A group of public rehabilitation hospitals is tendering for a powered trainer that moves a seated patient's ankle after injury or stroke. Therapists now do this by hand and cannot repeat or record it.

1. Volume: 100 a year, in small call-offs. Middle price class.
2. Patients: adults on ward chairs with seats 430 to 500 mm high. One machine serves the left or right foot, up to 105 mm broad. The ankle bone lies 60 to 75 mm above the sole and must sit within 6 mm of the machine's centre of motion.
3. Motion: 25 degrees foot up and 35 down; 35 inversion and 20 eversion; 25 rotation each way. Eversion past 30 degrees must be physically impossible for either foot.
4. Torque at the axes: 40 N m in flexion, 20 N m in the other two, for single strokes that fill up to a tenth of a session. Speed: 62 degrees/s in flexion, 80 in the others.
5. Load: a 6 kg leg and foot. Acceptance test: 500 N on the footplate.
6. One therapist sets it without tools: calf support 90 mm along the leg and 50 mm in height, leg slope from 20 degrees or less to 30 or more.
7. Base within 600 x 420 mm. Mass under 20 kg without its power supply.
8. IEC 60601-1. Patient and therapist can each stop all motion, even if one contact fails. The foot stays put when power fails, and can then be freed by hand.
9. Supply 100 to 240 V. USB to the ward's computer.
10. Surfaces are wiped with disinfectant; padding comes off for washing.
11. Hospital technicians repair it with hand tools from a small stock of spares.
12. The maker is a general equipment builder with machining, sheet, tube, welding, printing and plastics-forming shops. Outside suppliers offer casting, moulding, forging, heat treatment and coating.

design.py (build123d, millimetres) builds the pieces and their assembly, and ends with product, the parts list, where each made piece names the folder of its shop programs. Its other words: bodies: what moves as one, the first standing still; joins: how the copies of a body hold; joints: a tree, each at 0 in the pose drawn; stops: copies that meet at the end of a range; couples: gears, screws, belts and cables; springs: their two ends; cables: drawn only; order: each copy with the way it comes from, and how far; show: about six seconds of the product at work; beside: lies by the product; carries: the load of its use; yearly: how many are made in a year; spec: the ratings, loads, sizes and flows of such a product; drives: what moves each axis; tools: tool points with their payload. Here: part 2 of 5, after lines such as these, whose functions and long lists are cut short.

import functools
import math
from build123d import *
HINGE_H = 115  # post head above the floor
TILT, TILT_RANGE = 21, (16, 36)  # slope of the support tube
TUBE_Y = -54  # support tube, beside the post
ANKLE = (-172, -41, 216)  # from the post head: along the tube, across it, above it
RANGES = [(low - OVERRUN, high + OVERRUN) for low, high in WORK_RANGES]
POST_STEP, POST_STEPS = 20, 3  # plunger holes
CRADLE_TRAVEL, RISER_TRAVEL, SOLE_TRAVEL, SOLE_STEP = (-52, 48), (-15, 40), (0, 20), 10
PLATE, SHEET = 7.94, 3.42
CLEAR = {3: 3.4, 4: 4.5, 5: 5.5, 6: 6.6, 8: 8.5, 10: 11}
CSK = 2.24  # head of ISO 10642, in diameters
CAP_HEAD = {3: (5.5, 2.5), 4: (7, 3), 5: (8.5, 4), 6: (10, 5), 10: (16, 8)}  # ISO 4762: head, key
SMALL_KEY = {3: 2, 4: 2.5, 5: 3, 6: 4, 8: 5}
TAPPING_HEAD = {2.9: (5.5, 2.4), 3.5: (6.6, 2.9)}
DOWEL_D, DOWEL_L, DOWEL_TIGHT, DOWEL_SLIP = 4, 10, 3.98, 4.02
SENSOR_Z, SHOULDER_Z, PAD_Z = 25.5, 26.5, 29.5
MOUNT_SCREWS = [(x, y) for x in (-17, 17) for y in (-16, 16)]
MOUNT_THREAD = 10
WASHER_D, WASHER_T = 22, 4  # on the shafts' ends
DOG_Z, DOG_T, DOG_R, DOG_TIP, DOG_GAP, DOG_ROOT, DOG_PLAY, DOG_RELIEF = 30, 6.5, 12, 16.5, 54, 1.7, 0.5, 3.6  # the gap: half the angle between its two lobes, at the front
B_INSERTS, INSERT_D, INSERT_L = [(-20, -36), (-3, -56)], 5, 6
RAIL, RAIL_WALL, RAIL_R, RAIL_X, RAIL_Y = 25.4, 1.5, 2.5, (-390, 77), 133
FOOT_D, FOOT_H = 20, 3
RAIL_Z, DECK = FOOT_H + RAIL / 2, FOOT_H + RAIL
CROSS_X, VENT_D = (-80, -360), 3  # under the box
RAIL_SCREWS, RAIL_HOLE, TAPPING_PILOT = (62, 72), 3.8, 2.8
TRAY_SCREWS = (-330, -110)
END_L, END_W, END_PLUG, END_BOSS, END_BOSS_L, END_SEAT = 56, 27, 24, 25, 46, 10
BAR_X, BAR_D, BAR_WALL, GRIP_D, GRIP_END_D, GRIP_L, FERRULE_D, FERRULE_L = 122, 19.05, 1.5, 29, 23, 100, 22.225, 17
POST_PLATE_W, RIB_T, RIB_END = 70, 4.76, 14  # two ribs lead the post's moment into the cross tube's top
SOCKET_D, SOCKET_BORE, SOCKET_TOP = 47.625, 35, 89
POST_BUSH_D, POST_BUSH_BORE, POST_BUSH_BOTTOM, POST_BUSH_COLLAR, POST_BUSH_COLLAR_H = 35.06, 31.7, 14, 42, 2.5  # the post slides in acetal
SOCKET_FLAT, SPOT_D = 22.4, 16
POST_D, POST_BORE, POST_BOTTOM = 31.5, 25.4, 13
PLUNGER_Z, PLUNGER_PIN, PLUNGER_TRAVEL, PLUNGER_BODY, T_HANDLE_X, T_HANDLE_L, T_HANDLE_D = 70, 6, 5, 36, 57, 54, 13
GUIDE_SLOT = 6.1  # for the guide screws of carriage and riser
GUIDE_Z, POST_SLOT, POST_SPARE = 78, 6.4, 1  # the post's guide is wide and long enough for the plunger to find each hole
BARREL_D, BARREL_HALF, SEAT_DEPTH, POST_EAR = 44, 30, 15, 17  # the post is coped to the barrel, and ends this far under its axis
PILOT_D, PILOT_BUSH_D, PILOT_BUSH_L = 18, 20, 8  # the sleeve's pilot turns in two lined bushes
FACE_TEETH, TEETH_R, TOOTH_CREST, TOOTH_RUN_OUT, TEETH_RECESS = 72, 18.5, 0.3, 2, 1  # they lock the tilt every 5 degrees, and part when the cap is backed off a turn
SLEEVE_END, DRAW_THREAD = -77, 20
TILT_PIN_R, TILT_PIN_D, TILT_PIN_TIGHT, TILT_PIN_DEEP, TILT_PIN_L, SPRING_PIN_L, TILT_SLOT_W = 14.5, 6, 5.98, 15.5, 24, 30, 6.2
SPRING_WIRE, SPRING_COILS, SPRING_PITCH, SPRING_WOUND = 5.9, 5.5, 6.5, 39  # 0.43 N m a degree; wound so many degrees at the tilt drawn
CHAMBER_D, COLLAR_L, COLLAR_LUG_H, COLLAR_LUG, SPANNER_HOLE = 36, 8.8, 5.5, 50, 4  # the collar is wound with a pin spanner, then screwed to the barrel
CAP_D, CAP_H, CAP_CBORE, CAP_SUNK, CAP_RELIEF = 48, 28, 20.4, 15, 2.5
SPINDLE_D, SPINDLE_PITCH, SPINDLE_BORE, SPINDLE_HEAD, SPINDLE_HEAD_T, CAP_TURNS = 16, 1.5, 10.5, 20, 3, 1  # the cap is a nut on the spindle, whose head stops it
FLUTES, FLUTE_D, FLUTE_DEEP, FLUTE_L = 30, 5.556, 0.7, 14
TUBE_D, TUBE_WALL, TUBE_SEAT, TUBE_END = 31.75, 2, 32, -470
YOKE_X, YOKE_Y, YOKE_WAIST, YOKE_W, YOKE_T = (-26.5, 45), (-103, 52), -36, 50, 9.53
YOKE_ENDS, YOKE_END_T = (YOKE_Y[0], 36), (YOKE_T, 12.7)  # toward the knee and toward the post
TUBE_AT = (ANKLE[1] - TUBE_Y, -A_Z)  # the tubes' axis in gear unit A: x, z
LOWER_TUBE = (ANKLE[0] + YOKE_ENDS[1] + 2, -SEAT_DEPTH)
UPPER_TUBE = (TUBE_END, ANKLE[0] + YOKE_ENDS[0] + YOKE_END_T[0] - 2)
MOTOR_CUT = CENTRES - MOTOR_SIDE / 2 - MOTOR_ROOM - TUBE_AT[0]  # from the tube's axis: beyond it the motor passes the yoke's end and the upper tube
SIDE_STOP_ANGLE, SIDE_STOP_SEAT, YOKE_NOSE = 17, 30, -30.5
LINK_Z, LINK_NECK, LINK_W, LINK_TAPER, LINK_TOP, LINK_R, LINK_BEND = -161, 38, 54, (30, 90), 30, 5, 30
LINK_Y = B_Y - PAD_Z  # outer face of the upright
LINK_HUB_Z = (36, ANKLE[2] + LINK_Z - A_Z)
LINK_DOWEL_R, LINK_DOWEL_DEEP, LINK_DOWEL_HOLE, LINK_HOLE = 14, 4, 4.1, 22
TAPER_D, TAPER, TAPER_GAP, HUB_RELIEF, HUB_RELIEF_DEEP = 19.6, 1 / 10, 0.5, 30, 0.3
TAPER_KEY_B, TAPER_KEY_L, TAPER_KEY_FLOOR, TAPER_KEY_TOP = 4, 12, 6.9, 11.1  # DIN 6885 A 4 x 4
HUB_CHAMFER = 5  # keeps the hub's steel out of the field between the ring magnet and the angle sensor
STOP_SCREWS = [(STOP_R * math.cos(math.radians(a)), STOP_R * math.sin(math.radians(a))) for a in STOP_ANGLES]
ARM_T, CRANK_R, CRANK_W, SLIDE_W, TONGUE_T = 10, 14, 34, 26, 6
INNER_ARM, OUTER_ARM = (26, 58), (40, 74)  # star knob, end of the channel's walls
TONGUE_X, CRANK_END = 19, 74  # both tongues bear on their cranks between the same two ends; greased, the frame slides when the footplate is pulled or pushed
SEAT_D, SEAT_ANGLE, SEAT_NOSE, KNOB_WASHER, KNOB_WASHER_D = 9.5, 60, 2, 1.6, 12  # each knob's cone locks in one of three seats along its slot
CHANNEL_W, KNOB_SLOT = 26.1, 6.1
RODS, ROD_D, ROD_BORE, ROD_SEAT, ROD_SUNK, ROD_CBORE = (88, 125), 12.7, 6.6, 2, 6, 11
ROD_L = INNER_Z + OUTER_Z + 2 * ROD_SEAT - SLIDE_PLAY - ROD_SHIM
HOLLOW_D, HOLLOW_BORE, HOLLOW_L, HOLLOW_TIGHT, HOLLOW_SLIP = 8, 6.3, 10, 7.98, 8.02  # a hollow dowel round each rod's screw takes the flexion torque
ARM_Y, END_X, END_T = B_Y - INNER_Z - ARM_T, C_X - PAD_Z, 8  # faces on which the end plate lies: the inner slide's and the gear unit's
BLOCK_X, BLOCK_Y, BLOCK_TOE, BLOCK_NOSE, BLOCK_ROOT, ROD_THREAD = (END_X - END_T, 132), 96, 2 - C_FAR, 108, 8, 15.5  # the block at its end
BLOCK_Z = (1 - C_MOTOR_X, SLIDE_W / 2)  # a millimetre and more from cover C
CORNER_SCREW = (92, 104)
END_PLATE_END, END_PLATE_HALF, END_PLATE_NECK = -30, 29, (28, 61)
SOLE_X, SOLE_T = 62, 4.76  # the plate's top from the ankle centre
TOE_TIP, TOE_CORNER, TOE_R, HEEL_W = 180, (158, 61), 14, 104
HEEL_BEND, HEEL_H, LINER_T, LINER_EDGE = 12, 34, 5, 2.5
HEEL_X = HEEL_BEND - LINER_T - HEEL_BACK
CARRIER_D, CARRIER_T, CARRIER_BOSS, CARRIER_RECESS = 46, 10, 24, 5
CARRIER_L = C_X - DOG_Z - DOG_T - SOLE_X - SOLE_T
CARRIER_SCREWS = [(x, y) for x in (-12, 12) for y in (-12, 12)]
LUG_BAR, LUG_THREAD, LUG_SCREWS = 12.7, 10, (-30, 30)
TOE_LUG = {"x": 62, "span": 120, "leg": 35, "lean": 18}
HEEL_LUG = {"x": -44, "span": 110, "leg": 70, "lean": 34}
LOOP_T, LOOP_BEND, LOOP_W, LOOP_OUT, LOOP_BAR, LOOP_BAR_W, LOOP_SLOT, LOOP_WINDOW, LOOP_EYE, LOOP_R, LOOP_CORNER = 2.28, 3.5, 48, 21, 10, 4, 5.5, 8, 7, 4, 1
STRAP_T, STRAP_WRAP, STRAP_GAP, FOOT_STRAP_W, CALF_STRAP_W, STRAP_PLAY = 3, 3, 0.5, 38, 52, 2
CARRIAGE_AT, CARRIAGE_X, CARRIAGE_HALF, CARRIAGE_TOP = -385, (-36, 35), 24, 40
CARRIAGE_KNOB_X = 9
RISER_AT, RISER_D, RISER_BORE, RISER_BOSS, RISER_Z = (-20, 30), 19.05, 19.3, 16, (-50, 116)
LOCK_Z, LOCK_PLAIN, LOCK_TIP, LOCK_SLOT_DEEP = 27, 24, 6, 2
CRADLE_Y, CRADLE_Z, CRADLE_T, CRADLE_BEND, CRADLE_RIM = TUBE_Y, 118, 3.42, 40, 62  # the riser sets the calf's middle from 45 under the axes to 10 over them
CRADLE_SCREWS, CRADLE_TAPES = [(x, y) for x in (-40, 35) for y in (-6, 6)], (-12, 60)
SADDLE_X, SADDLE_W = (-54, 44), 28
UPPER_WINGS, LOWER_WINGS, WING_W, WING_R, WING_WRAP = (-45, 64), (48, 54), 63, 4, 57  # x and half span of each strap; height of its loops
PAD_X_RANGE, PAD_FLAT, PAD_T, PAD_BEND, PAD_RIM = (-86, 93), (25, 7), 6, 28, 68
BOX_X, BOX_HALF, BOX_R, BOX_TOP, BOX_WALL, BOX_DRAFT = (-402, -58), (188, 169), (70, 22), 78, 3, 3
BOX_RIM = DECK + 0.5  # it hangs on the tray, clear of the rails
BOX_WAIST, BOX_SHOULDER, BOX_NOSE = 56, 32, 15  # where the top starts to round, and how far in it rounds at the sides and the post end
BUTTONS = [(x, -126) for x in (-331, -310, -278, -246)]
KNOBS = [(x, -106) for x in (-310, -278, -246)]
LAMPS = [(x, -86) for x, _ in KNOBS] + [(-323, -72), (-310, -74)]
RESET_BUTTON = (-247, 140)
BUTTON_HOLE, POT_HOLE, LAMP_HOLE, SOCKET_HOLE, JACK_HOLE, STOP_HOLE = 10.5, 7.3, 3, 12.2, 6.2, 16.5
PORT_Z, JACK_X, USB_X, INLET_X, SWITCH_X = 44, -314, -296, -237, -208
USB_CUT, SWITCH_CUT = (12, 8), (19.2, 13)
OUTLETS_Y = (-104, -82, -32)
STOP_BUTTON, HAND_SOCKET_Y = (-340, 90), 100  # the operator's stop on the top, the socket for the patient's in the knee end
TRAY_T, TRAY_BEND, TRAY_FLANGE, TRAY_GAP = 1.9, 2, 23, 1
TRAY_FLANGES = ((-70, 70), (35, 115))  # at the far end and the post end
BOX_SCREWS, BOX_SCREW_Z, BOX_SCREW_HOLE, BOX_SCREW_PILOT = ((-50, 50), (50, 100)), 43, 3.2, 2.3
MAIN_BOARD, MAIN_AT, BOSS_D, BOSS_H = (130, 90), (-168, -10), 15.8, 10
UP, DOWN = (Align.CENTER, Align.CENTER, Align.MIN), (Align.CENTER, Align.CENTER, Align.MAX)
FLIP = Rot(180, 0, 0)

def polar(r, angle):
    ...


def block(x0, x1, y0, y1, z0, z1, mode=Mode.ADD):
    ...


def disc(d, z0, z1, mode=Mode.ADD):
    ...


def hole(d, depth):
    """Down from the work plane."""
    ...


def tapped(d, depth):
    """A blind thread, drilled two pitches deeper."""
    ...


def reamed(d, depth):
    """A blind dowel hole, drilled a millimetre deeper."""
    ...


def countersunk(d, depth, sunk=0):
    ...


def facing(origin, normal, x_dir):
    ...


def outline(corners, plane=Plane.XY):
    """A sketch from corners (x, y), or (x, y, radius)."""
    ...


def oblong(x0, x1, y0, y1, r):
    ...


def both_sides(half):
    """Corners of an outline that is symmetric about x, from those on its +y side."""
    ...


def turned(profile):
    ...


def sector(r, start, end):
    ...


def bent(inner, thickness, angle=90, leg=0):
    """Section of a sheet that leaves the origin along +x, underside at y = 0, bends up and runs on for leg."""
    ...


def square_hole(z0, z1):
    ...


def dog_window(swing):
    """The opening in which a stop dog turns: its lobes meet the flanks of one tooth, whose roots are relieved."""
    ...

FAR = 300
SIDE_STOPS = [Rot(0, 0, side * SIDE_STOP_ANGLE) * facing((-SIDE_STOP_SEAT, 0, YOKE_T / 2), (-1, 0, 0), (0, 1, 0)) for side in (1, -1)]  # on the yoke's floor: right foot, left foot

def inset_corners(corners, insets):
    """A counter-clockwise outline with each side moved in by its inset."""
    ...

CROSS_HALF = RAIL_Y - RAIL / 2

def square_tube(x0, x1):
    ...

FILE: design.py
def make_rail():
    with BuildPart() as rail:
        square_tube(*RAIL_X)
        for places, d in ((RAIL_SCREWS, RAIL_HOLE), (TRAY_SCREWS, TAPPING_PILOT)):
            with Locations(*[(x, 0, RAIL / 2) for x in places]):
                hole(d, 2 * RAIL_WALL)
    return rail.part


def make_cross_tube():
    with BuildPart() as tube:
        square_tube(-CROSS_HALF, CROSS_HALF)
        with Locations((0, 0, RAIL / 2)):
            hole(VENT_D, 2 * RAIL_WALL)
    return tube.part


def make_post_plate():
    with BuildPart() as plate:
        with BuildSketch():
            Circle(POST_PLATE_W / 2)
            Rectangle(-CROSS_X[0] - RAIL / 2, POST_PLATE_W, align=(Align.MAX, Align.CENTER))
        extrude(amount=PLATE)
    return plate.part


SOCKET_BASE = FOOT_H + PLATE
RIB_START = CROSS_X[0] + RAIL / 2
RIB_OUTLINE = [(RIB_START, 0), (RIB_END, 0), (RIB_END, 4), (0, DECK - SOCKET_BASE), (RIB_START, DECK - SOCKET_BASE)]


def make_post_rib():
    with BuildPart() as rib:
        extrude(outline(RIB_OUTLINE), RIB_T)
    return rib.part


SOCKET_PROFILE = [(SOCKET_BORE / 2, SOCKET_BASE), (SOCKET_D / 2, SOCKET_BASE), (SOCKET_D / 2, SOCKET_TOP, 1), (SOCKET_BORE / 2, SOCKET_TOP, 0.8)]
POST_BUSH_TOP = SOCKET_TOP + POST_BUSH_COLLAR_H
POST_BUSH_PROFILE = [(POST_BUSH_BORE / 2, POST_BUSH_BOTTOM), (POST_BUSH_D / 2, POST_BUSH_BOTTOM, 0.6), (POST_BUSH_D / 2, SOCKET_TOP), (POST_BUSH_COLLAR / 2, SOCKET_TOP),
                     (POST_BUSH_COLLAR / 2, POST_BUSH_TOP, 0.5), (POST_BUSH_BORE / 2, POST_BUSH_TOP, 0.8)]
PLUNGER_SEAT = facing((SOCKET_FLAT, 0, PLUNGER_Z), (1, 0, 0), (0, 1, 0))
GUIDE_SEAT = facing((-SOCKET_FLAT, 0, GUIDE_Z), (-1, 0, 0), (0, 1, 0))


def make_post_socket():
    with BuildPart() as socket:
        turned(SOCKET_PROFILE)
        for seat, thread in ((PLUNGER_SEAT, 10), (GUIDE_SEAT, 6)):  # M10 x 1 and M6, each on a spot face
            with Locations(seat):
                disc(SPOT_D, 0, 3, Mode.SUBTRACT)
                hole(thread, 10)
    return socket.part


def make_post_bush():
    """Lines the socket from top to bottom; the plunger and the guide screw pass through it."""
    with BuildPart() as bush:
        turned(POST_BUSH_PROFILE)
        for seat, thread in ((PLUNGER_SEAT, 10), (GUIDE_SEAT, 6)):
            with Locations(seat):
                hole(CLEAR[thread], 10)
    return bush.part


def make_rail_end():
    """Plugs into a rail, holds the handle bar and stands on a front foot; turned over, it fits the other rail."""
    plug = RAIL / 2 - RAIL_WALL - 0.15
    socket = facing((BAR_X - RAIL_X[1], END_BOSS_L, 0), (0, 1, 0), (1, 0, 0))
    with BuildPart() as end:
        extrude(outline(oblong(-END_W / 2, END_W / 2, -RAIL / 2, RAIL / 2, 3), Plane.YZ), END_L + 3)
        fillet(end.faces().sort_by(Axis.X)[-1].edges(), 2.5)
        extrude(outline(oblong(-plug, plug, -plug, plug, 2), Plane.YZ), -END_PLUG)
        chamfer(end.faces().sort_by(Axis.X)[0].edges(), 1)
        extrude(outline([(12, END_W / 2 - 1), (BAR_X - RAIL_X[1], END_W / 2 - 1), (BAR_X - RAIL_X[1], END_BOSS_L - 8), (32, END_BOSS_L - 22)]), 6, both=True)  # web
        with Locations(socket):
            disc(END_BOSS, -END_BOSS_L, 0)
            hole(BAR_D + 0.25, END_BOSS_L - END_SEAT)
        with Locations(*[(x - RAIL_X[1], 0, RAIL / 2) for x in RAIL_SCREWS]):
            hole(TAPPING_PILOT, RAIL)
    return end.part


BAR_HALF = RAIL_Y - END_SEAT


def round_tube(d, wall, z0, z1):
    with BuildPart() as tube:
        disc(d, z0, z1)
        disc(d - 2 * wall, z0, z1, Mode.SUBTRACT)
    return tube.part


def make_handle_bar():
    return round_tube(BAR_D, BAR_WALL, -BAR_HALF, BAR_HALF)


def make_bar_ferrule():
    return round_tube(FERRULE_D, BAR_WALL, 0, FERRULE_L)


# ---------------------------------------------------------------- Post, head and support tube
POST_TOP = HINGE_H - POST_EAR
POST_PROFILE = [(POST_BORE / 2, POST_BOTTOM), (POST_D / 2, POST_BOTTOM, 0.8), (POST_D / 2, POST_TOP), (POST_BORE / 2, POST_TOP)]
POST_TRAVEL = POST_STEP * (POST_STEPS - 1)
POST_RANGE = (-POST_SPARE, POST_TRAVEL + POST_SPARE)
POST_SLOT_ENDS = (GUIDE_Z - POST_RANGE[1] + (POST_SLOT - 6) / 2, GUIDE_Z - POST_RANGE[0] - (POST_SLOT - 6) / 2)
POST_HOLES = [PLUNGER_Z - k * POST_STEP for k in range(POST_STEPS)]
POST_HOLE_D = PLUNGER_PIN + 0.1


def make_post():
    with BuildPart() as post:
        turned(POST_PROFILE)
        with Locations(*[facing((POST_D / 2, 0, z), (1, 0, 0), (0, 1, 0)) for z in POST_HOLES]):
            hole(POST_HOLE_D, POST_D / 4)
        with BuildSketch(Plane.YZ):
            SlotCenterPoint((0, sum(POST_SLOT_ENDS) / 2), (0, POST_SLOT_ENDS[1]), POST_SLOT)
        extrude(amount=-POST_D, mode=Mode.SUBTRACT)
        with Locations(facing((0, POST_D / 2, HINGE_H), (0, 1, 0), (1, 0, 0))):
            hole(BARREL_D, POST_D)
    return post.part


BARREL_FACE, BARREL_RECESS = -BARREL_HALF - TOOTH_CREST, TEETH_RECESS - BARREL_HALF
CHAMBER_Z = BARREL_RECESS + PILOT_BUSH_L
BARREL_PROFILE = [(PILOT_BUSH_D / 2, BARREL_RECESS), (TEETH_R, BARREL_RECESS), (TEETH_R, BARREL_FACE), (BARREL_D / 2, BARREL_FACE), (BARREL_D / 2, BARREL_HALF, 0.4),
                  (CHAMBER_D / 2, BARREL_HALF, 0.5), (CHAMBER_D / 2, CHAMBER_Z), (PILOT_BUSH_D / 2, CHAMBER_Z, 0.4)]
COLLAR_Z = (BARREL_HALF - 0.2 - COLLAR_L, BARREL_HALF - 0.2)
COLLAR_SCREW, COLLAR_SCREW_SUNK = facing((-BARREL_D / 2, 0, COLLAR_Z[0] + 3.5), (-1, 0, 0), (0, 1, 0)), 0.5
COLLAR_CSK = CSK * 4 + 2 * COLLAR_SCREW_SUNK
TOOTH_PITCH = 360 / FACE_TEETH
SLEEVE_TEETH, BARREL_TEETH = Pos(0, 0, -BARREL_HALF), Pos(0, 0, -BARREL_HALF) * Rot(0, 0, (TILT + TOOTH_PITCH / 2) % TOOTH_PITCH) * FLIP  # pitch planes, z out of the metal
GROOVE_ROOT = [(TEETH_R - TOOTH_RUN_OUT, TOOTH_CREST)] + [(r, -r * math.tan(math.radians(TOOTH_PITCH / 4))) for r in (TEETH_R, BARREL_D / 2 + 1)]
TILT_SLOT = [angle - 90 for angle in TILT_RANGE]
TILT_PINS, TILT_SLOTS = [(0, -TILT_PIN_R), (0, TILT_PIN_R)], (0, 180)


def tilt_slot(turn):
    with BuildSketch(Plane.XY.offset(BARREL_RECESS)) as slot:
        SlotArc(CenterArc((0, 0), TILT_PIN_R, TILT_SLOT[0] + turn + 0.3, TILT_SLOT[1] - TILT_SLOT[0] - 0.6), TILT_SLOT_W)
    return slot.sketch


def tooth_groove():
    """A 90 degree groove that deepens outward, so that the flanks of both faces bear all along."""
    top = TOOTH_CREST + 0.05
    with BuildPart() as groove:
        loft([outline([(0, root), (top - root, top), (root - top, top)], Plane.YZ.offset(r)) for r, root in GROOVE_ROOT], ruled=True)
    return groove.part


def face_teeth(place):
    groove = tooth_groove()
    with Locations(place), PolarLocations(0, FACE_TEETH):
        add(groove, mode=Mode.SUBTRACT)


def make_barrel():
    """Head of the post. The sleeve's teeth are drawn into its own; two arc slots through the spring chamber's floor limit the tilt."""
    with BuildPart() as barrel:
        turned(BARREL_PROFILE)
        for turn in TILT_SLOTS:
            extrude(tilt_slot(turn), PILOT_BUSH_L, dir=(0, 0, 1), mode=Mode.SUBTRACT)
        with Locations(COLLAR_SCREW):
            hole(CLEAR[4], BARREL_D / 4)
            Cone(CLEAR[4] / 2, COLLAR_CSK / 2, (COLLAR_CSK - CLEAR[4]) / 2, align=DOWN, mode=Mode.SUBTRACT)
        face_teeth(BARREL_TEETH)
    return barrel.part


SPRING_TIP = 0.16  # its square-cut ends lean with the coil
SPRING_START = TILT - 90 - math.degrees(math.asin((TILT_PIN_D / 2 + SPRING_TIP) / TILT_PIN_R))  # in the barrel, against the long pin
SPRING_AT = Pos(0, 0, CHAMBER_Z + SPRING_WIRE / 2) * Rot(0, 0, SPRING_START)
SPRING_END = (*polar(TILT_PIN_R, -360 * SPRING_COILS), SPRING_PITCH * SPRING_COILS)


def make_tilt_spring():
    with BuildPart() as spring:
        with BuildLine() as coil:
            path = Helix(SPRING_PITCH, SPRING_PITCH * SPRING_COILS, TILT_PIN_R, lefthand=True)
        with BuildSketch(Plane(origin=path @ 0, z_dir=path % 0)):
            Circle(SPRING_WIRE / 2)
        sweep(path=coil.line, is_frenet=True)
    return spring.part


COLLAR_R, COLLAR_BOTTOM = CHAMBER_D / 2 - 0.03, COLLAR_Z[0] - COLLAR_LUG_H
COLLAR_PROFILE = [(PILOT_BUSH_D / 2, COLLAR_BOTTOM), (COLLAR_R, COLLAR_BOTTOM, 0.5), (COLLAR_R, COLLAR_Z[1], 0.3), (PILOT_BUSH_D / 2, COLLAR_Z[1], 0.4)]
LUG_FACE = SPRING_START - 360 * (SPRING_COILS % 1) - math.degrees(SPRING_TIP / TILT_PIN_R)
SPANNER_HOLES = [(0, side * (COLLAR_R + PILOT_BUSH_D / 2) / 2) for side in (-1, 1)]


def collar_lug():
    return sector(CHAMBER_D / 2, LUG_FACE - COLLAR_LUG, LUG_FACE)


def make_spring_collar():
    """Closes the chamber, carries the second bush and holds the spring's far end."""
    with BuildPart() as collar:
        turned(COLLAR_PROFILE)
        with BuildSketch(Plane.XY.offset(COLLAR_BOTTOM)):
            Circle(CHAMBER_D / 2)
            add(collar_lug(), mode=Mode.SUBTRACT)
        extrude(amount=COLLAR_LUG_H, mode=Mode.SUBTRACT)
        with Locations((0, 0, COLLAR_Z[1])), Locations(*SPANNER_HOLES):
            hole(SPANNER_HOLE, SPANNER_HOLE + 1)
        with Locations(COLLAR_SCREW):
            hole(4, BARREL_D / 2)  # M4
    return collar.part


SLEEVE_FACE, SLEEVE_TIP = TOOTH_CREST - BARREL_HALF, BARREL_HALF - 1
SLEEVE_PROFILE = [(0, SLEEVE_END), (BARREL_D / 2, SLEEVE_END, 1.2), (BARREL_D / 2, SLEEVE_FACE), (PILOT_D / 2 - 0.02, SLEEVE_FACE), (PILOT_D / 2 - 0.02, SLEEVE_TIP, 0.6), (0, SLEEVE_TIP)]


def make_sleeve():
    with BuildPart() as sleeve:
        turned(SLEEVE_PROFILE)
        with Locations((0, 0, SLEEVE_TIP)):
            tapped(10, DRAW_THREAD)
        with Locations(facing((-BARREL_D / 2, 0, TUBE_Y), (-1, 0, 0), (0, 1, 0))):
            hole(TUBE_SEAT, BARREL_D / 2 - SEAT_DEPTH)
        with Locations((0, 0, SLEEVE_FACE)), Locations(*TILT_PINS):
            reamed(TILT_PIN_TIGHT, TILT_PIN_DEEP)
        face_teeth(SLEEVE_TEETH)
    return sleeve.part


CAP_FLOOR, CAP_LIFT = CAP_H - CAP_SUNK, CAP_TURNS * SPINDLE_PITCH
CAP_THREAD, SPINDLE_NECK = CAP_FLOOR - CAP_RELIEF, CAP_FLOOR + CAP_LIFT  # from the barrel's end, as is the spindle
SPINDLE_ENDS = (SLEEVE_TIP - BARREL_HALF, SPINDLE_NECK + SPINDLE_HEAD_T)
SPINDLE_PROFILE = [(SPINDLE_BORE / 2, SPINDLE_ENDS[0]), (SPINDLE_D / 2, SPINDLE_ENDS[0], 0.9), (SPINDLE_D / 2, SPINDLE_NECK), (SPINDLE_HEAD / 2, SPINDLE_NECK),
                   (SPINDLE_HEAD / 2, SPINDLE_ENDS[1], 0.4), (SPINDLE_BORE / 2, SPINDLE_ENDS[1], 0.4)]


def make_cap_spindle():
    """M16 x 1.5 outside. The draw screw clamps it on the pilot's end with 15 kN, so no hand on the cap turns it."""
    with BuildPart() as spindle:
        turned(SPINDLE_PROFILE)
    return spindle.part


CAP_PROFILE = [(SPINDLE_D / 2, 0), (CAP_D / 2, 0, 0.8), (CAP_D / 2, CAP_H, 1), (CAP_CBORE / 2, CAP_H, 0.4), (CAP_CBORE / 2, CAP_FLOOR),
               (SPINDLE_D / 2 + 0.25, CAP_FLOOR), (SPINDLE_D / 2 + 0.25, CAP_THREAD), (SPINDLE_D / 2, CAP_THREAD)]
FLUTE_SPOTS = [polar((CAP_D + FLUTE_D) / 2 - FLUTE_DEEP, 360 / FLUTES * k) for k in range(FLUTES)]


def make_hinge_cap():
    """The tilt's hand nut, M16 x 1.5."""
    with BuildPart() as cap:
        turned(CAP_PROFILE)
        with Locations((0, 0, CAP_H)), Locations(*FLUTE_SPOTS):
            hole(FLUTE_D, FLUTE_L)
    return cap.part


def make_lower_tube():
    return round_tube(TUBE_D, TUBE_WALL, *LOWER_TUBE)


TUBE_SLOT, TUBE_NOTCH = [CARRIAGE_AT + end for end in CRADLE_TRAVEL], ANKLE[0] + YOKE_ENDS[0]


def make_upper_tube():
    """Its slot, underneath, guides and stops the carriage; half of its end is cut away for the motor."""
    with BuildPart() as tube:
        add(round_tube(TUBE_D, TUBE_WALL, *UPPER_TUBE))
        with BuildSketch(Plane.YZ):
            SlotCenterPoint((0, sum(TUBE_SLOT) / 2), (0, TUBE_SLOT[1]), GUIDE_SLOT)
        extrude(amount=TUBE_D, mode=Mode.SUBTRACT)
        block(-TUBE_D, TUBE_D, -TUBE_D, -MOTOR_CUT, TUBE_NOTCH, UPPER_TUBE[1], Mode.SUBTRACT)
    return tube.part


def mounting_plate(corners, swing, thickness, plane=Plane.XY):
    """A plate for a gear unit's pad, which lies on its top; the screws' heads are underneath."""
    extrude(outline(corners, plane), thickness)
    extrude(plane * dog_window(swing), thickness, mode=Mode.SUBTRACT)
    with Locations(plane.location * FLIP), Locations(*MOUNT_SCREWS):
        countersunk(5, thickness)


def side_seat(x):
    """Where the side stop's seat crosses x."""
    angle = math.radians(SIDE_STOP_ANGLE)
    return (SIDE_STOP_SEAT + x * math.cos(angle)) / math.sin(angle)


YOKE_OUTLINE = [(TUBE_AT[0] - YOKE_W / 2 - 3, YOKE_Y[0], 3), (TUBE_AT[0] + YOKE_W / 2 + 3, YOKE_Y[0], 3), (YOKE_X[1], YOKE_WAIST), (YOKE_X[1], YOKE_Y[1], 4), (YOKE_X[0], YOKE_Y[1], 4),
                *both_sides([(x, side_seat(x)) for x in (YOKE_X[0], YOKE_NOSE)]), (YOKE_X[0], YOKE_WAIST)]
SIDE_STOP_DEEP, SIDE_STOP_MOUTH = SIDE_STOP_SEAT - DOG_TIP + 1, 2  # the hole's mouth clears the thread's run-out


def make_yoke_floor():
    with BuildPart() as floor:
        mounting_plate(YOKE_OUTLINE, RANGES[0], YOKE_T)
        with Locations(*SIDE_STOPS):
            hole(6, SIDE_STOP_DEEP)  # M6
            hole(6.2, SIDE_STOP_MOUTH)
    return floor.part


def yoke_end(thickness):
    with BuildPart() as end:
        with BuildSketch():
            Circle(YOKE_W / 2)
            Rectangle(YOKE_W, PAD_Z + TUBE_AT[1], align=(Align.CENTER, Align.MAX))
            Circle(TUBE_SEAT / 2, mode=Mode.SUBTRACT)
        extrude(amount=thickness)
    return end.part


def make_yoke_end():
    """Half a ring, open toward the motor. The upper tube is welded to it all round its half, which 500 N on the cradle stresses to 160 MPa."""
    with BuildPart() as end:
        add(yoke_end(YOKE_END_T[0]))
        extrude(outline([(MOTOR_CUT, YOKE_W), (MOTOR_CUT, 1 - TUBE_SEAT / 2), (YOKE_W / 2, -TUBE_SEAT / 2 - 6), (YOKE_W / 2, YOKE_W)]), YOKE_END_T[0], mode=Mode.SUBTRACT)
    return end.part


def make_yoke_head():
    """Takes the foot's thrust into the lower tube."""
    return yoke_end(YOKE_END_T[1])


# ---------------------------------------------------------------- Link, cranks and foot frame
LINK_HUB_H = LINK_HUB_Z[1] - LINK_HUB_Z[0]
HUB_FLOOR = LINK_HUB_H - HUB_RELIEF_DEEP
LINK_HUB_PROFILE = [(TAPER_D / 2, 0, 0.3), (LINK_NECK / 2, 0, HUB_CHAMFER), (LINK_NECK / 2, LINK_HUB_H, 0.4), (HUB_RELIEF / 2, LINK_HUB_H), (HUB_RELIEF / 2, HUB_FLOOR),
                    ((TAPER_D - HUB_FLOOR * TAPER) / 2, HUB_FLOOR)]
HUB_DOWELS, LINK_DOWELS = [[polar(LINK_DOWEL_R, angle + turn) for angle in (0, 180)] for turn in (90, 0)]


def make_link_hub():
    with BuildPart() as hub:
        turned(LINK_HUB_PROFILE)
        block(0, TAPER_KEY_TOP, -TAPER_KEY_B / 2, TAPER_KEY_B / 2, 0, LINK_HUB_H, Mode.SUBTRACT)
        with Locations((0, 0, LINK_HUB_H)), Locations(*HUB_DOWELS):
            reamed(DOWEL_TIGHT, DOWEL_L - LINK_DOWEL_DEEP)
    return hub.part


LINK_KNEE, LINK_H = LINK_Y - PLATE - LINK_BEND, -LINK_Z
LINK_LEG = [(-LINK_NECK / 2, 0), (LINK_NECK / 2, 0), (LINK_NECK / 2, LINK_TAPER[0]), (LINK_W / 2, LINK_TAPER[1]), (LINK_W / 2, LINK_KNEE),
            (-LINK_W / 2, LINK_KNEE), (-LINK_W / 2, LINK_TAPER[1]), (-LINK_NECK / 2, LINK_TAPER[0])]
LINK_FACE = facing((0, LINK_Y - PLATE, LINK_H), (0, -1, 0), (1, 0, 0))  # on the flexion axis, toward the foot


def make_link():
    """Hardened and tempered. The foot's 500 N with the peak torque twists its neck to 330 MPa (von Mises), a third of its yield."""
    with BuildPart() as link:
        extrude(outline(LINK_LEG), PLATE)
        disc(LINK_NECK, 0, PLATE)
        with BuildSketch(Plane.YZ), Locations((LINK_KNEE, 0)):
            add(bent(LINK_BEND, PLATE, 90, LINK_H + LINK_TOP - LINK_BEND - PLATE))
        extrude(amount=LINK_W / 2, both=True)
        fillet(link.edges().filter_by(Axis.Y).group_by(Axis.Z)[-1], LINK_R)
        with Locations((0, 0, PLATE)):
            countersunk(8, PLATE)
        with Locations(FLIP), Locations(*LINK_DOWELS):
            hole(LINK_DOWEL_HOLE, LINK_DOWEL_DEEP + 0.5)
        with Locations(LINK_FACE):
            hole(LINK_HOLE, PLATE)
            with Locations(*MOUNT_SCREWS):
                countersunk(5, PLATE)
            with Locations(*B_INSERTS):
                countersunk(4, PLATE)
            with Locations(*STOP_SCREWS):
                hole(5, PLATE)  # M5
    return link.part


SEAT_SLOPE = math.tan(math.radians(SEAT_ANGLE / 2))
CHANNEL_X = TONGUE_X + SOLE_TRAVEL[0] - 0.5


def crank_outline():
    with BuildSketch() as lever:
        Circle(CRANK_R)
        add(outline(both_sides([(0, CRANK_R), (CHANNEL_X - 8, CRANK_R, 8), (CHANNEL_X - 2, CRANK_W / 2, 3), (CRANK_END, CRANK_W / 2, 1.5)])))
    return lever.sketch


def crank_channel():
    return outline(oblong(CHANNEL_X, CRANK_END + 5, -CHANNEL_W / 2, CHANNEL_W / 2, 3.5))


def knob_seats(arm):
    return [(arm[0] + depth, 0) for depth in range(SOLE_TRAVEL[0], SOLE_TRAVEL[1] + 1, SOLE_STEP)]


def knob_slot(arm):
    with BuildSketch() as slot:
        SlotCenterPoint((arm[0] + sum(SOLE_TRAVEL) / 2, 0), (arm[0] + SOLE_TRAVEL[1], 0), KNOB_SLOT)
    return slot.sketch


def crank(arm):
    """On the flexion shaft. The slide's tongue runs in its channel, and the star knob's stud in its slot; the seats take the foot's thrust."""
    with BuildPart() as part:
        extrude(crank_outline(), ARM_T)
        extrude(crank_channel(), TONGUE_T, mode=Mode.SUBTRACT)
        block(arm[1], CRANK_END + 1, -CRANK_W, CRANK_W, 0, TONGUE_T, Mode.SUBTRACT)
        extrude(knob_slot(arm), ARM_T, mode=Mode.SUBTRACT)
        square_hole(0, ARM_T)
        with Locations((0, 0, ARM_T)):
            hole(WASHER_D + 0.2, WASHER_T)
            with Locations(*knob_seats(arm)):
                Cone(SEAT_D / 2 - (ARM_T - TONGUE_T) * SEAT_SLOPE, SEAT_D / 2, ARM_T - TONGUE_T, align=DOWN, mode=Mode.SUBTRACT)
    return part.part


def make_inner_crank():
    return crank(INNER_ARM)


def make_outer_crank():
    return crank(OUTER_ARM)


KNOB_WASHER_PROFILE = [(3, -SEAT_NOSE), (SEAT_D / 2 - SEAT_NOSE * SEAT_SLOPE, -SEAT_NOSE), (SEAT_D / 2 + 0.3 * SEAT_SLOPE, 0.3), (KNOB_WASHER_D / 2, 0.3), (KNOB_WASHER_D / 2, KNOB_WASHER), (3, KNOB_WASHER)]


def make_knob_washer():
    """A cone, run tight on the star knob's M6 stud: it lifts out of its seat with the knob."""
    with BuildPart() as washer:
        turned(KNOB_WASHER_PROFILE)
    return washer.part

def slide_outline():
    with BuildSketch() as bar:
        add(outline(both_sides([(TONGUE_X, SLIDE_W / 2, 4), (RODS[1], SLIDE_W / 2)])))
        with Locations((RODS[1], 0)):
            Circle(SLIDE_W / 2)
    return bar.sketch


TONGUE_END = CRANK_END - SOLE_TRAVEL[0] + 0.5


def slide_blank(arm):
    extrude(slide_outline(), ARM_T)
    block(0, TONGUE_END, -SLIDE_W, SLIDE_W, TONGUE_T, ARM_T, Mode.SUBTRACT)
    with Locations((arm[0], 0, TONGUE_T)):
        hole(6, TONGUE_T)  # M6
    with Locations(FLIP), Locations(*[(x, 0) for x in RODS]):
        hole(CLEAR[6], ARM_T)
        hole(ROD_D + 0.2, ROD_SEAT)


def make_inner_slide():
    with BuildPart() as slide:
        slide_blank(INNER_ARM)
        with Locations(*[(x, 0, ARM_T) for x in RODS]):
            reamed(HOLLOW_SLIP, HOLLOW_L / 2 + 0.5)
    return slide.part


def make_outer_slide():
    with BuildPart() as slide:
        slide_blank(OUTER_ARM)
        with Locations(*[(x, 0, ARM_T) for x in RODS]):
            hole(ROD_CBORE, ROD_SUNK)
    return slide.part


ROD_PROFILE = [(ROD_BORE / 2, 0), (ROD_D / 2, 0, 0.4), (ROD_D / 2, ROD_L, 0.4), (ROD_BORE / 2, ROD_L)]


def make_rod():
    with BuildPart() as rod:
        turned(ROD_PROFILE)
    return rod.part


BLOCK_CORNERS = [(BLOCK_NOSE, BLOCK_TOE, 4), (BLOCK_X[1], BLOCK_Y, 4)]
BLOCK_OUTLINE = [(BLOCK_X[0], END_PLATE_NECK[1]), (END_X, END_PLATE_NECK[1]), (END_X, BLOCK_TOE, BLOCK_ROOT), *BLOCK_CORNERS, (BLOCK_X[1], ARM_Y, 1.5), (BLOCK_X[0], ARM_Y, 1.5)]
BLOCK_ROD_HOLES = [facing((x, ARM_Y, 0), (0, 1, 0), (1, 0, 0)) for x in RODS]
END_PLATE_FACE = Plane(origin=(BLOCK_X[0], 0, 0), x_dir=(0, 0, -1), z_dir=(1, 0, 0))
END_PLATE_OUTLINE = [corner for side, neck in zip((1, -1), BLOCK_Z) for corner in [
    (side * END_PLATE_HALF, END_PLATE_END, 8), (side * END_PLATE_HALF, END_PLATE_NECK[0], 20), (-neck, END_PLATE_NECK[1], 10), (-neck, BLOCK_TOE)][::side]]


def make_end_plate():
    """Carries drive C. It is one piece with its block, which lies on the inner slide and is the nut of both rods' screws; 500 N with the peak torques stress its neck to 280 MPa."""
    with BuildPart() as plate:
        mounting_plate(END_PLATE_OUTLINE, RANGES[2], END_T, END_PLATE_FACE)
        extrude(outline(BLOCK_OUTLINE, Plane.XY.offset(BLOCK_Z[0])), BLOCK_Z[1] - BLOCK_Z[0])
        with Locations(*BLOCK_ROD_HOLES):
            tapped(6, ROD_THREAD)
            reamed(HOLLOW_TIGHT, HOLLOW_L / 2)
        with Locations((*CORNER_SCREW, SLIDE_W / 2)):
            tapped(4, MOUNT_THREAD)
    return plate.part


CORNER_COVER_OUTLINE = [(BLOCK_X[0], ARM_Y - 0.2, 1.5), (BLOCK_X[0], BLOCK_TOE, 3), *BLOCK_CORNERS, (BLOCK_X[1], ARM_Y - 0.2, 1.5)]


def make_corner_cover():
    with BuildPart() as cover:
        extrude(outline(CORNER_COVER_OUTLINE), SHEET)
        with Locations((*CORNER_SCREW, SHEET)):
            countersunk(4, SHEET)
    return cover.part


# ---------------------------------------------------------------- Footplate
CARRIER_PROFILE = [(0, CARRIER_RECESS), (WASHER_D / 2 + 0.1, CARRIER_RECESS), (WASHER_D / 2 + 0.1, 0, 0.3), (CARRIER_D / 2, 0, 0.4), (CARRIER_D / 2, CARRIER_T, 0.4),
                   (CARRIER_BOSS / 2, CARRIER_T), (CARRIER_BOSS / 2, CARRIER_L, 0.4), (0, CARRIER_L)]


def make_carrier():
    with BuildPart() as carrier:
        turned(CARRIER_PROFILE)
        square_hole(0, CARRIER_L)
        with Locations((0, 0, CARRIER_T)), Locations(*CARRIER_SCREWS):
            hole(5, CARRIER_T)  # M5
    return carrier.part


def sole(edge):
    """The flat of the footplate, or what lies edge inside it."""
    with BuildSketch() as sketch:
        toe, wide, heel = TOE_CORNER[0] - edge, TOE_CORNER[1] - edge, HEEL_W / 2 - edge
        with BuildLine():
            Polyline((toe, wide), (HEEL_X, heel), (HEEL_X, -heel), (toe, -wide))
            ThreePointArc((toe, -wide), (TOE_TIP - edge, 0), (toe, wide))
        make_face()
        fillet(sketch.vertices().group_by(Axis.X)[-1], TOE_R - edge)
    return sketch.sketch


HEEL_LEG, HEEL_R = HEEL_H - HEEL_BEND - SOLE_T, 12
SOLE_SCREWS = [(lug["x"], y) for lug in (TOE_LUG, HEEL_LUG) for y in LUG_SCREWS]


def heeled_sheet(edge, thickness, inner):
    with BuildPart() as part:
        extrude(sole(edge), thickness)
        with BuildSketch(Plane(origin=(HEEL_X, 0, 0), x_dir=(-1, 0, 0), z_dir=(0, 1, 0))):
            add(bent(inner, thickness, 90, HEEL_LEG - edge))
        extrude(amount=HEEL_W / 2 - edge, both=True)
        fillet(part.edges().filter_by(Axis.X).group_by(Axis.Z)[-1], HEEL_R - edge)
    return part.part


def make_footplate():
    with BuildPart() as plate:
        add(heeled_sheet(0, SOLE_T, HEEL_BEND))
        with Locations((0, 0, SOLE_T)):
            with Locations(*CARRIER_SCREWS):
                countersunk(5, SOLE_T)
            with Locations(*SOLE_SCREWS):
                countersunk(4, SOLE_T)
    return plate.part


def make_foot_liner():
    """Closed-cell foam with a coated cloth face that is wiped clean."""
    return heeled_sheet(LINER_EDGE, LINER_T, HEEL_BEND - LINER_T)


def lug_ends(lug):
    return [facing((0, side * lug["span"] / 2, 0), (0, side, 0), (1, 0, 0)) for side in (-1, 1)]


def lug_bar(lug):
    """Crosses under the footplate; a strap loop is screwed to each end, at the slant of its strap."""
    with BuildPart() as bar:
        Box(LUG_BAR, lug["span"], LUG_BAR)
        with Locations(*[(0, y, LUG_BAR / 2) for y in LUG_SCREWS]):
            hole(4, LUG_BAR)  # M4
        with Locations(*lug_ends(lug)):
            tapped(5, LUG_THREAD)
    return bar.part


def make_toe_bar():
    return lug_bar(TOE_LUG)


def make_heel_bar():
    return lug_bar(HEEL_LUG)


def loop_leg(lug):
    """Outline of a strap loop's leg, with its eye at the origin, up to where the bend starts."""
    top = lug["leg"] - LOOP_BEND
    with BuildSketch() as leg:
        Circle(LOOP_EYE)
        add(outline([(-LOOP_EYE, 0), (LOOP_EYE, 0), (LOOP_W / 2, top - LOOP_WINDOW - 2, 6), (LOOP_W / 2, top), (-LOOP_W / 2, top), (-LOOP_W / 2, top - LOOP_WINDOW - 2, 6)]))
        Circle(CLEAR[5] / 2, mode=Mode.SUBTRACT)
    return leg.sketch


LOOP_OPEN = (FOOT_STRAP_W + STRAP_PLAY) / 2


def strap_loop(lug):
    """The leg stands in the xz plane; the frame reaches out along y, and the strap wraps its middle bar."""
    high = lug["leg"]
    with BuildPart() as loop:
        with BuildSketch(Plane.XZ):
            add(loop_leg(lug))
        extrude(amount=-LOOP_T)
        with BuildSketch(Plane(origin=(0, 0, high - LOOP_BEND), x_dir=(0, 0, 1), z_dir=(-1, 0, 0))):
            add(bent(LOOP_BEND, LOOP_T, 90, LOOP_OUT - LOOP_BEND - LOOP_T))
        extrude(amount=LOOP_W / 2, both=True)
        fillet(loop.edges().filter_by(Axis.Z).group_by(Axis.Y)[-1], LOOP_R)
        extrude(outline(oblong(-LOOP_OPEN, LOOP_OPEN, high - LOOP_WINDOW, high, LOOP_CORNER), Plane.XZ), -LOOP_T, mode=Mode.SUBTRACT)
        for y0, y1 in ((-LOOP_BEND, LOOP_BAR - LOOP_BAR_W / 2), (LOOP_BAR + LOOP_BAR_W / 2, LOOP_BAR + LOOP_BAR_W / 2 + LOOP_SLOT)):
            extrude(outline(oblong(-LOOP_OPEN, LOOP_OPEN, y0, y1, LOOP_CORNER), Plane.XY.offset(high + LOOP_T)), -LOOP_T - LOOP_BEND, mode=Mode.SUBTRACT)
    return loop.part


def make_toe_loop():
    return strap_loop(TOE_LUG)


def make_heel_loop():
    return strap_loop(HEEL_LUG)


# ---------------------------------------------------------------- Straps
# Each wraps both anchors and closes on itself by hook and loop: the far end folds back up to the crown, and the near end closes over it. Opened at both, it draws out for washing.
# Half span, height of the inner layer's crown, its radius, how far the outer layer runs on past the crown (degrees), free tail, width.
TOE_STRAP = (TOE_LUG["span"] / 2 + LOOP_BAR, 32, 66, 12, 56, FOOT_STRAP_W)
INSTEP_STRAP = (HEEL_LUG["span"] / 2 + LOOP_BAR, 68, 44, 36, 40, FOOT_STRAP_W)
UPPER_STRAP = (UPPER_WINGS[1], 64, 57, 40, 10, CALF_STRAP_W)
LOWER_STRAP = (LOWER_WINGS[1], 59, 48, 40, 14, CALF_STRAP_W)


def strap_path(strap):
    """Start, heading, and the middle line as (straight, radius, degrees turned to the left)."""
    span, crown, radius, run_on, tail, _ = strap
    wrap, fold = STRAP_WRAP + STRAP_T / 2, radius + STRAP_T + STRAP_GAP
    over = fold + STRAP_T + STRAP_GAP
    arch = Vector(0, crown - radius)
    circles = [(arch, -fold), (Vector(span, 0), -wrap), (arch, radius), (Vector(-span, 0), -wrap), (arch, -over)]
    headings, straights = [], []
    for (a, ra), (b, rb) in zip(circles, circles[1:]):
        way = b - a
        headings.append(math.degrees(math.atan2(way.Y, way.X) - math.asin((rb - ra) / way.length)))
        straights.append(math.sqrt(way.length ** 2 - (rb - ra) ** 2))
    headings.append(-run_on)
    turns = [(b - a) % 360 if r > 0 else -((a - b) % 360) for a, b, (_, r) in zip(headings, headings[1:], circles[1:])]
    steps = [(length, abs(r), turn) for length, (_, r), turn in zip(straights, circles[1:], turns)]
    return arch + Vector(0, fold), 0, [(0, fold, headings[0])] + steps + [(tail, 0, 0)]


def strap(sizes):
    start, heading, steps = strap_path(sizes)
    with BuildPart() as band:
        with BuildSketch():
            with BuildLine():
                ends = []
                for side in (STRAP_T / 2, -STRAP_T / 2):
                    at, way = start + Vector(*polar(side, heading + 90)), heading
                    ends.append([at])
                    for length, radius, turn in steps:
                        if length:
                            at = Line(at, at + Vector(*polar(length, way))) @ 1
                        if turn:
                            at = JernArc(at, polar(1, way), radius - math.copysign(1, turn) * side, turn) @ 1
                        way += turn
                    ends[-1].append(at)
                for pair in zip(*ends):
                    Line(*pair)
            make_face()
        extrude(amount=sizes[-1] / 2, both=True)
    return band.part


def make_toe_strap():
    return strap(TOE_STRAP)


def make_instep_strap():
    return strap(INSTEP_STRAP)


def make_upper_calf_strap():
    return strap(UPPER_STRAP)


def make_lower_calf_strap():
    return strap(LOWER_STRAP)


# ---------------------------------------------------------------- Calf support
CARRIAGE_OUTLINE = [(CARRIAGE_X[0], -CARRIAGE_HALF, 3), (CARRIAGE_X[1], -CARRIAGE_HALF, 3), (CARRIAGE_X[1], CARRIAGE_HALF, 3), (RISER_AT[0] + RISER_BOSS, CARRIAGE_HALF, 10),
                    (RISER_AT[0] + RISER_BOSS, RISER_AT[1] + RISER_BOSS, 10), (CARRIAGE_X[0], RISER_AT[1] + RISER_BOSS, 10)]
CARRIAGE_KNOB = facing((CARRIAGE_KNOB_X, -CARRIAGE_HALF, 0), (0, -1, 0), (1, 0, 0))
CARRIAGE_LOCK = facing((RISER_AT[0], -CARRIAGE_HALF, LOCK_Z), (0, -1, 0), (1, 0, 0))
CARRIAGE_GUIDE = Pos(0, 0, -CARRIAGE_HALF) * FLIP
LOCK_REACH = CARRIAGE_HALF + RISER_AT[1] - RISER_D / 2 + LOCK_SLOT_DEEP


def make_carriage():
    with BuildPart() as carriage:
        extrude(outline(CARRIAGE_OUTLINE, Plane.XY.offset(-CARRIAGE_HALF)), CARRIAGE_HALF + CARRIAGE_TOP)
        with Locations(facing((CARRIAGE_X[1], 0, 0), (1, 0, 0), (0, 1, 0))):
            hole(TUBE_SEAT, CARRIAGE_X[1] - CARRIAGE_X[0])
        with Locations((*RISER_AT, CARRIAGE_TOP)):
            hole(RISER_BORE, CARRIAGE_HALF + CARRIAGE_TOP)
        with Locations(CARRIAGE_KNOB, CARRIAGE_GUIDE):
            hole(6, CARRIAGE_HALF)  # M6
        with Locations(CARRIAGE_LOCK):
            hole(CLEAR[8], LOCK_PLAIN)
            hole(8, CARRIAGE_HALF + RISER_AT[1])  # M8
    return carriage.part


RISER_PROFILE = [(0, RISER_Z[0]), (RISER_D / 2, RISER_Z[0], 1), (RISER_D / 2, RISER_Z[1], 0.5), (0, RISER_Z[1])]
RISER_SLOT = [LOCK_Z - end for end in RISER_TRAVEL]


def make_riser():
    """The lock screw's tip bears in its slot, which keeps it from turning and from coming out."""
    with BuildPart() as riser:
        turned(RISER_PROFILE)
        with BuildSketch(Plane.XZ.offset(RISER_D / 2 - LOCK_SLOT_DEEP)):
            SlotCenterPoint((0, sum(RISER_SLOT) / 2), (0, RISER_SLOT[0]), GUIDE_SLOT)
        extrude(amount=LOCK_SLOT_DEEP, mode=Mode.SUBTRACT)
    return riser.part


SADDLE_EYE = (RISER_AT[0], RISER_AT[1] + TUBE_Y - CRADLE_Y)
EYE_X, EYE_Y = (SADDLE_EYE[0] - RISER_BOSS - 2, SADDLE_EYE[0] + RISER_BOSS + 2), SADDLE_EYE[1] + RISER_BOSS + 2
SADDLE_OUTLINE = [(SADDLE_X[0], -SADDLE_W / 2, 5), (SADDLE_X[1], -SADDLE_W / 2, 5), (SADDLE_X[1], SADDLE_W / 2, 5), (EYE_X[1], SADDLE_W / 2, 8),
                  (EYE_X[1], EYE_Y, 16), (EYE_X[0], EYE_Y, 16), (EYE_X[0], SADDLE_W / 2, 8), (SADDLE_X[0], SADDLE_W / 2, 5)]


def make_saddle():
    with BuildPart() as saddle:
        extrude(outline(SADDLE_OUTLINE), PLATE)
        with Locations((0, 0, PLATE)):
            with Locations(SADDLE_EYE):
                hole(RISER_BORE, PLATE)
            with Locations(*CRADLE_SCREWS):
                hole(4, PLATE)  # M4
    return saddle.part


WING_LEG = CRADLE_RIM - CRADLE_BEND - CRADLE_T
WING_SLOT = (WING_WRAP - STRAP_WRAP - STRAP_T - 1, WING_WRAP - math.sqrt(STRAP_WRAP ** 2 - CRADLE_T ** 2 / 4))  # heights
WINGS = [(x, span - CRADLE_T / 2 - CRADLE_BEND) for x, span in (UPPER_WINGS, LOWER_WINGS)]  # x, and where the roll starts
SPINE = both_sides([(WINGS[0][0] - WING_W / 2, WINGS[0][1]), (WINGS[0][0] + WING_W / 2, WINGS[0][1]), (WINGS[0][0] + WING_W / 2, WINGS[0][1] - 3),
                    (WINGS[1][0] - WING_W / 2, WINGS[1][1] - 3), (WINGS[1][0] - WING_W / 2, WINGS[1][1]), (WINGS[1][0] + WING_W / 2, WINGS[1][1])])


def make_cradle():
    """A spine with two pairs of rolled wings, each slotted for its strap."""
    with BuildPart() as cradle:
        extrude(outline(SPINE), CRADLE_T)
        for x, root in WINGS:
            for side in (-1, 1):
                with BuildSketch(Plane(origin=(x, side * root, 0), x_dir=(0, side, 0), z_dir=(side, 0, 0))):
                    add(bent(CRADLE_BEND, CRADLE_T, 90, WING_LEG))
                extrude(amount=WING_W / 2, both=True)
            block(x - (CALF_STRAP_W + STRAP_PLAY) / 2, x + (CALF_STRAP_W + STRAP_PLAY) / 2, -FAR, FAR, *WING_SLOT, Mode.SUBTRACT)
        fillet(cradle.edges().filter_by(Axis.Y).group_by(Axis.Z)[-1], WING_R)
        with Locations((0, 0, CRADLE_T)), Locations(*CRADLE_SCREWS):
            countersunk(4, CRADLE_T)
    return cradle.part


PAD_FLOOR = both_sides(list(zip(PAD_X_RANGE, PAD_FLAT)))
PAD_LEG, PAD_R = PAD_RIM - PAD_BEND - PAD_T, 8


def make_calf_pad():
    """Of the same foam as the foot liner; it narrows toward the ankle."""
    with BuildPart() as pad:
        extrude(outline(PAD_FLOOR), PAD_T)
        for a, b in (PAD_FLOOR[:2], PAD_FLOOR[2:]):
            along = Vector(*b) - Vector(*a)
            with BuildSketch(Plane(origin=a, x_dir=Vector(0, 0, 1).cross(along), z_dir=along)):
                add(bent(PAD_BEND, PAD_T, 90, PAD_LEG))
            extrude(amount=along.length)
        fillet(pad.edges().group_by(Axis.Z)[-1].filter_by(lambda e: e.length < 2 * PAD_T), PAD_R)
    return pad.part


# ---------------------------------------------------------------- Control box
BOX_PLAN = [(BOX_X[0], -BOX_HALF[0]), (BOX_X[1], -BOX_HALF[1]), (BOX_X[1], BOX_HALF[1]), (BOX_X[0], BOX_HALF[0])]
LEAN = math.tan(math.radians(BOX_DRAFT))


def box_section(z, inset, nose_inset):
    radii = [BOX_R[0] - inset, BOX_R[1] - nose_inset, BOX_R[1] - nose_inset, BOX_R[0] - inset]
    return outline([(*c, r) for c, r in zip(inset_corners(BOX_PLAN, [inset, nose_inset, inset, inset]), radii)], Plane.XY.offset(z))


@functools.cache
def box_body(wall, bottom=BOX_RIM):
    """Drafted walls that round over into the top; with a wall, the room inside."""
    waist, low = wall + (BOX_WAIST - DECK) * LEAN, wall + (bottom - DECK) * LEAN
    rise = BOX_TOP - BOX_WAIST - wall
    rows = []
    for angle in (0, 14, 28, 42, 56, 70, 84):
        up, inward = math.sin(math.radians(angle)) / math.sin(math.radians(84)), 1 - math.cos(math.radians(angle))
        lean = waist + rise * up * LEAN
        rows.append(box_section(BOX_WAIST + rise * up, lean + (BOX_SHOULDER - wall) * inward, lean + (BOX_NOSE - wall) * inward))
    with BuildPart() as body:
        loft([box_section(bottom, low, low), rows[0]], ruled=True)
        loft(rows)
    return body.part


def box_wall(side, at, z=PORT_Z):
    """A place on the outside of a wall: 0 near and 2 far, at x; 1 post end and 3 knee end, at y."""
    a, b = Vector(*BOX_PLAN[side], DECK), Vector(*BOX_PLAN[(side + 1) % 4], DECK)
    along = (b - a).normalized()
    out = along.cross(Vector(0, 0, 1))
    foot = a + along * ((at - a.Y) / along.Y if side % 2 else (at - a.X) / along.X)
    return facing(foot + (Vector(0, 0, 1) - out * LEAN) * (z - DECK), out + Vector(0, 0, LEAN), along)


JACK_AT, USB_AT, INLET_AT, SWITCH_AT = [box_wall(0, x) for x in (JACK_X, USB_X, INLET_X, SWITCH_X)]
OUTLETS = [box_wall(1, y) for y in OUTLETS_Y]
STOP_AT, HAND_SOCKET_AT = Pos(*STOP_BUTTON, BOX_TOP), box_wall(3, HAND_SOCKET_Y)
BOX_SCREWS_AT = [box_wall(side, y, BOX_SCREW_Z) for side, places in zip((3, 1), BOX_SCREWS) for y in places]
WALL_HOLES = [(JACK_HOLE, [JACK_AT]), (SOCKET_HOLE, [INLET_AT, *OUTLETS, HAND_SOCKET_AT]), (BOX_SCREW_HOLE, BOX_SCREWS_AT)]
TOP_HOLES = [(BUTTON_HOLE, BUTTONS), (POT_HOLE, KNOBS), (LAMP_HOLE, LAMPS), (SOCKET_HOLE, [RESET_BUTTON]), (STOP_HOLE, [STOP_BUTTON])]


def make_box_cover():
    with BuildPart() as cover:
        add(box_body(0))
        add(box_body(BOX_WALL, DECK - 1), mode=Mode.SUBTRACT)
        for d, spots in TOP_HOLES:
            with Locations((0, 0, BOX_TOP + 1)), Locations(*spots):
                hole(d, BOX_WALL + 3)
        for d, places in WALL_HOLES:
            with Locations(*places):
                disc(d, -BOX_WALL - 1, 1, Mode.SUBTRACT)
        for place, cut in ((USB_AT, USB_CUT), (SWITCH_AT, SWITCH_CUT)):
            with BuildSketch(Plane(place).offset(1)):
                RectangleRounded(*cut, 1)
            extrude(amount=-BOX_WALL - 2, mode=Mode.SUBTRACT)
    return cover.part


BOSS_PROFILE = [(BOX_SCREW_PILOT / 2, -BOSS_H), (BOSS_D / 2, -BOSS_H), (BOSS_D / 2, 2 - BOSS_H), (3.5, -2), (3.5, 0), (BOX_SCREW_PILOT / 2, 0)]


def make_board_boss():
    """Cemented under the cover's top, through a template."""
    with BuildPart() as boss:
        turned(BOSS_PROFILE)
    return boss.part


TRAY_ANGLE = 90 + BOX_DRAFT  # the flanges lie against the cover's walls
TRAY_KNEE = BOX_WALL + (TRAY_BEND + TRAY_T) * (LEAN + 1 / math.cos(math.radians(BOX_DRAFT)))
TRAY_ENDS = (BOX_X[0] + TRAY_KNEE, BOX_X[1] - TRAY_KNEE)
TRAY_LEG = TRAY_FLANGE - TRAY_BEND - TRAY_T
TRAY_HOLES = [(x, y) for x in TRAY_SCREWS for y in (-RAIL_Y, RAIL_Y)]


def tray_floor():
    with BuildSketch() as floor:
        add(box_section(0, TRAY_KNEE + TRAY_T + TRAY_GAP, TRAY_KNEE + TRAY_T + TRAY_GAP))
        for x, way, (y0, y1) in zip(TRAY_ENDS, (1, -1), TRAY_FLANGES):
            add(outline([(x, y0), (x + way * 10, y0), (x + way * 10, y1), (x, y1)]))
    return floor.sketch


def make_tray():
    with BuildPart() as tray:
        extrude(tray_floor(), TRAY_T)
        for x, way, (y0, y1) in zip(TRAY_ENDS, (-1, 1), TRAY_FLANGES):
            with BuildSketch(Plane(origin=(x, (y0 + y1) / 2, 0), x_dir=(way, 0, 0), z_dir=(0, -way, 0))):
                add(bent(TRAY_BEND, TRAY_T, TRAY_ANGLE, TRAY_LEG))
            extrude(amount=(y1 - y0) / 2, both=True)
        with Locations((0, 0, TRAY_T)), Locations(*TRAY_HOLES):
            hole(RAIL_HOLE, TRAY_T)
        with Locations((0, 0, -DECK)), Locations(*BOX_SCREWS_AT):
            hole(BOX_SCREW_PILOT, BOX_WALL + TRAY_T + 1)
    return tray.part


# ---------------------------------------------------------------- Bought parts
def hex_socket(across, z0, z1):
    with BuildSketch(Plane.XY.offset(z0)) as key:
        RegularPolygon(across / 2, 6, major_radius=False)
    extrude(key.sketch, z1 - z0, mode=Mode.SUBTRACT)


def make_cap_screw(d, length):
    """ISO 4762."""
    head, key = CAP_HEAD[d]
    with BuildPart() as screw:
        turned([(0, -length), (d / 2, -length, min(0.12 * d, 0.6)), (d / 2, 0), (head / 2, 0), (head / 2, d, 0.09 * d), (0, d)])
        hex_socket(key, 0.45 * d, d)
    return screw.part


def make_countersunk_screw(d, length):
    """ISO 10642."""
    with BuildPart() as screw:
        turned([(0, -length), (d / 2, -length, 0.1 * d), (d / 2, -(CSK - 1) * d / 2), (CSK * d / 2, 0), (0, 0)])
        hex_socket(SMALL_KEY[d], -0.44 * d, 0)
    return screw.part


def make_button_screw(d, length):
    """ISO 7380."""
    with BuildPart() as screw:
        turned([(0, -length), (d / 2, -length, 0.12 * d), (d / 2, 0), (0.95 * d, 0), (0.95 * d, 0.08 * d), (0.86 * d, 0.22 * d), (0.65 * d, 0.43 * d), (0.42 * d, 0.55 * d), (0, 0.55 * d)])
        hex_socket(SMALL_KEY[d], 0.22 * d, 0.55 * d)
    return screw.part


def make_tapping_screw(d, length):
    head, high = TAPPING_HEAD[d]
    with BuildPart() as screw:
        turned([(0, -length), (0.1 * d, -length), (d / 2, 0.8 * d - length), (d / 2, 0), (head / 2, 0), (head / 2, 0.58 * high), (0.33 * head, high), (0, high)])
        with PolarLocations(0, 2, angular_range=180):
            block(-0.25 * head, 0.25 * head, -0.35, 0.35, high / 2, high, Mode.SUBTRACT)
    return screw.part


def make_set_screw():
    """ISO 4026 M3 x 6."""
    with BuildPart() as screw:
        turned([(0, -6), (1.5, -6, 0.36), (1.5, 0), (0, 0)])
        hex_socket(1.5, -2.3, 0)
    return screw.part


def make_turned_part(*profile):
    with BuildPart() as part:
        turned(list(profile))
    return part.part


def make_ring(bore, outside, z0, z1):
    return make_turned_part((bore / 2, z0), (outside / 2, z0), (outside / 2, z1), (bore / 2, z1))


def make_dowel(d, length):
    return make_turned_part((0, 0), (d / 2, 0, d / 10), (d / 2, length, d / 10), (0, length))
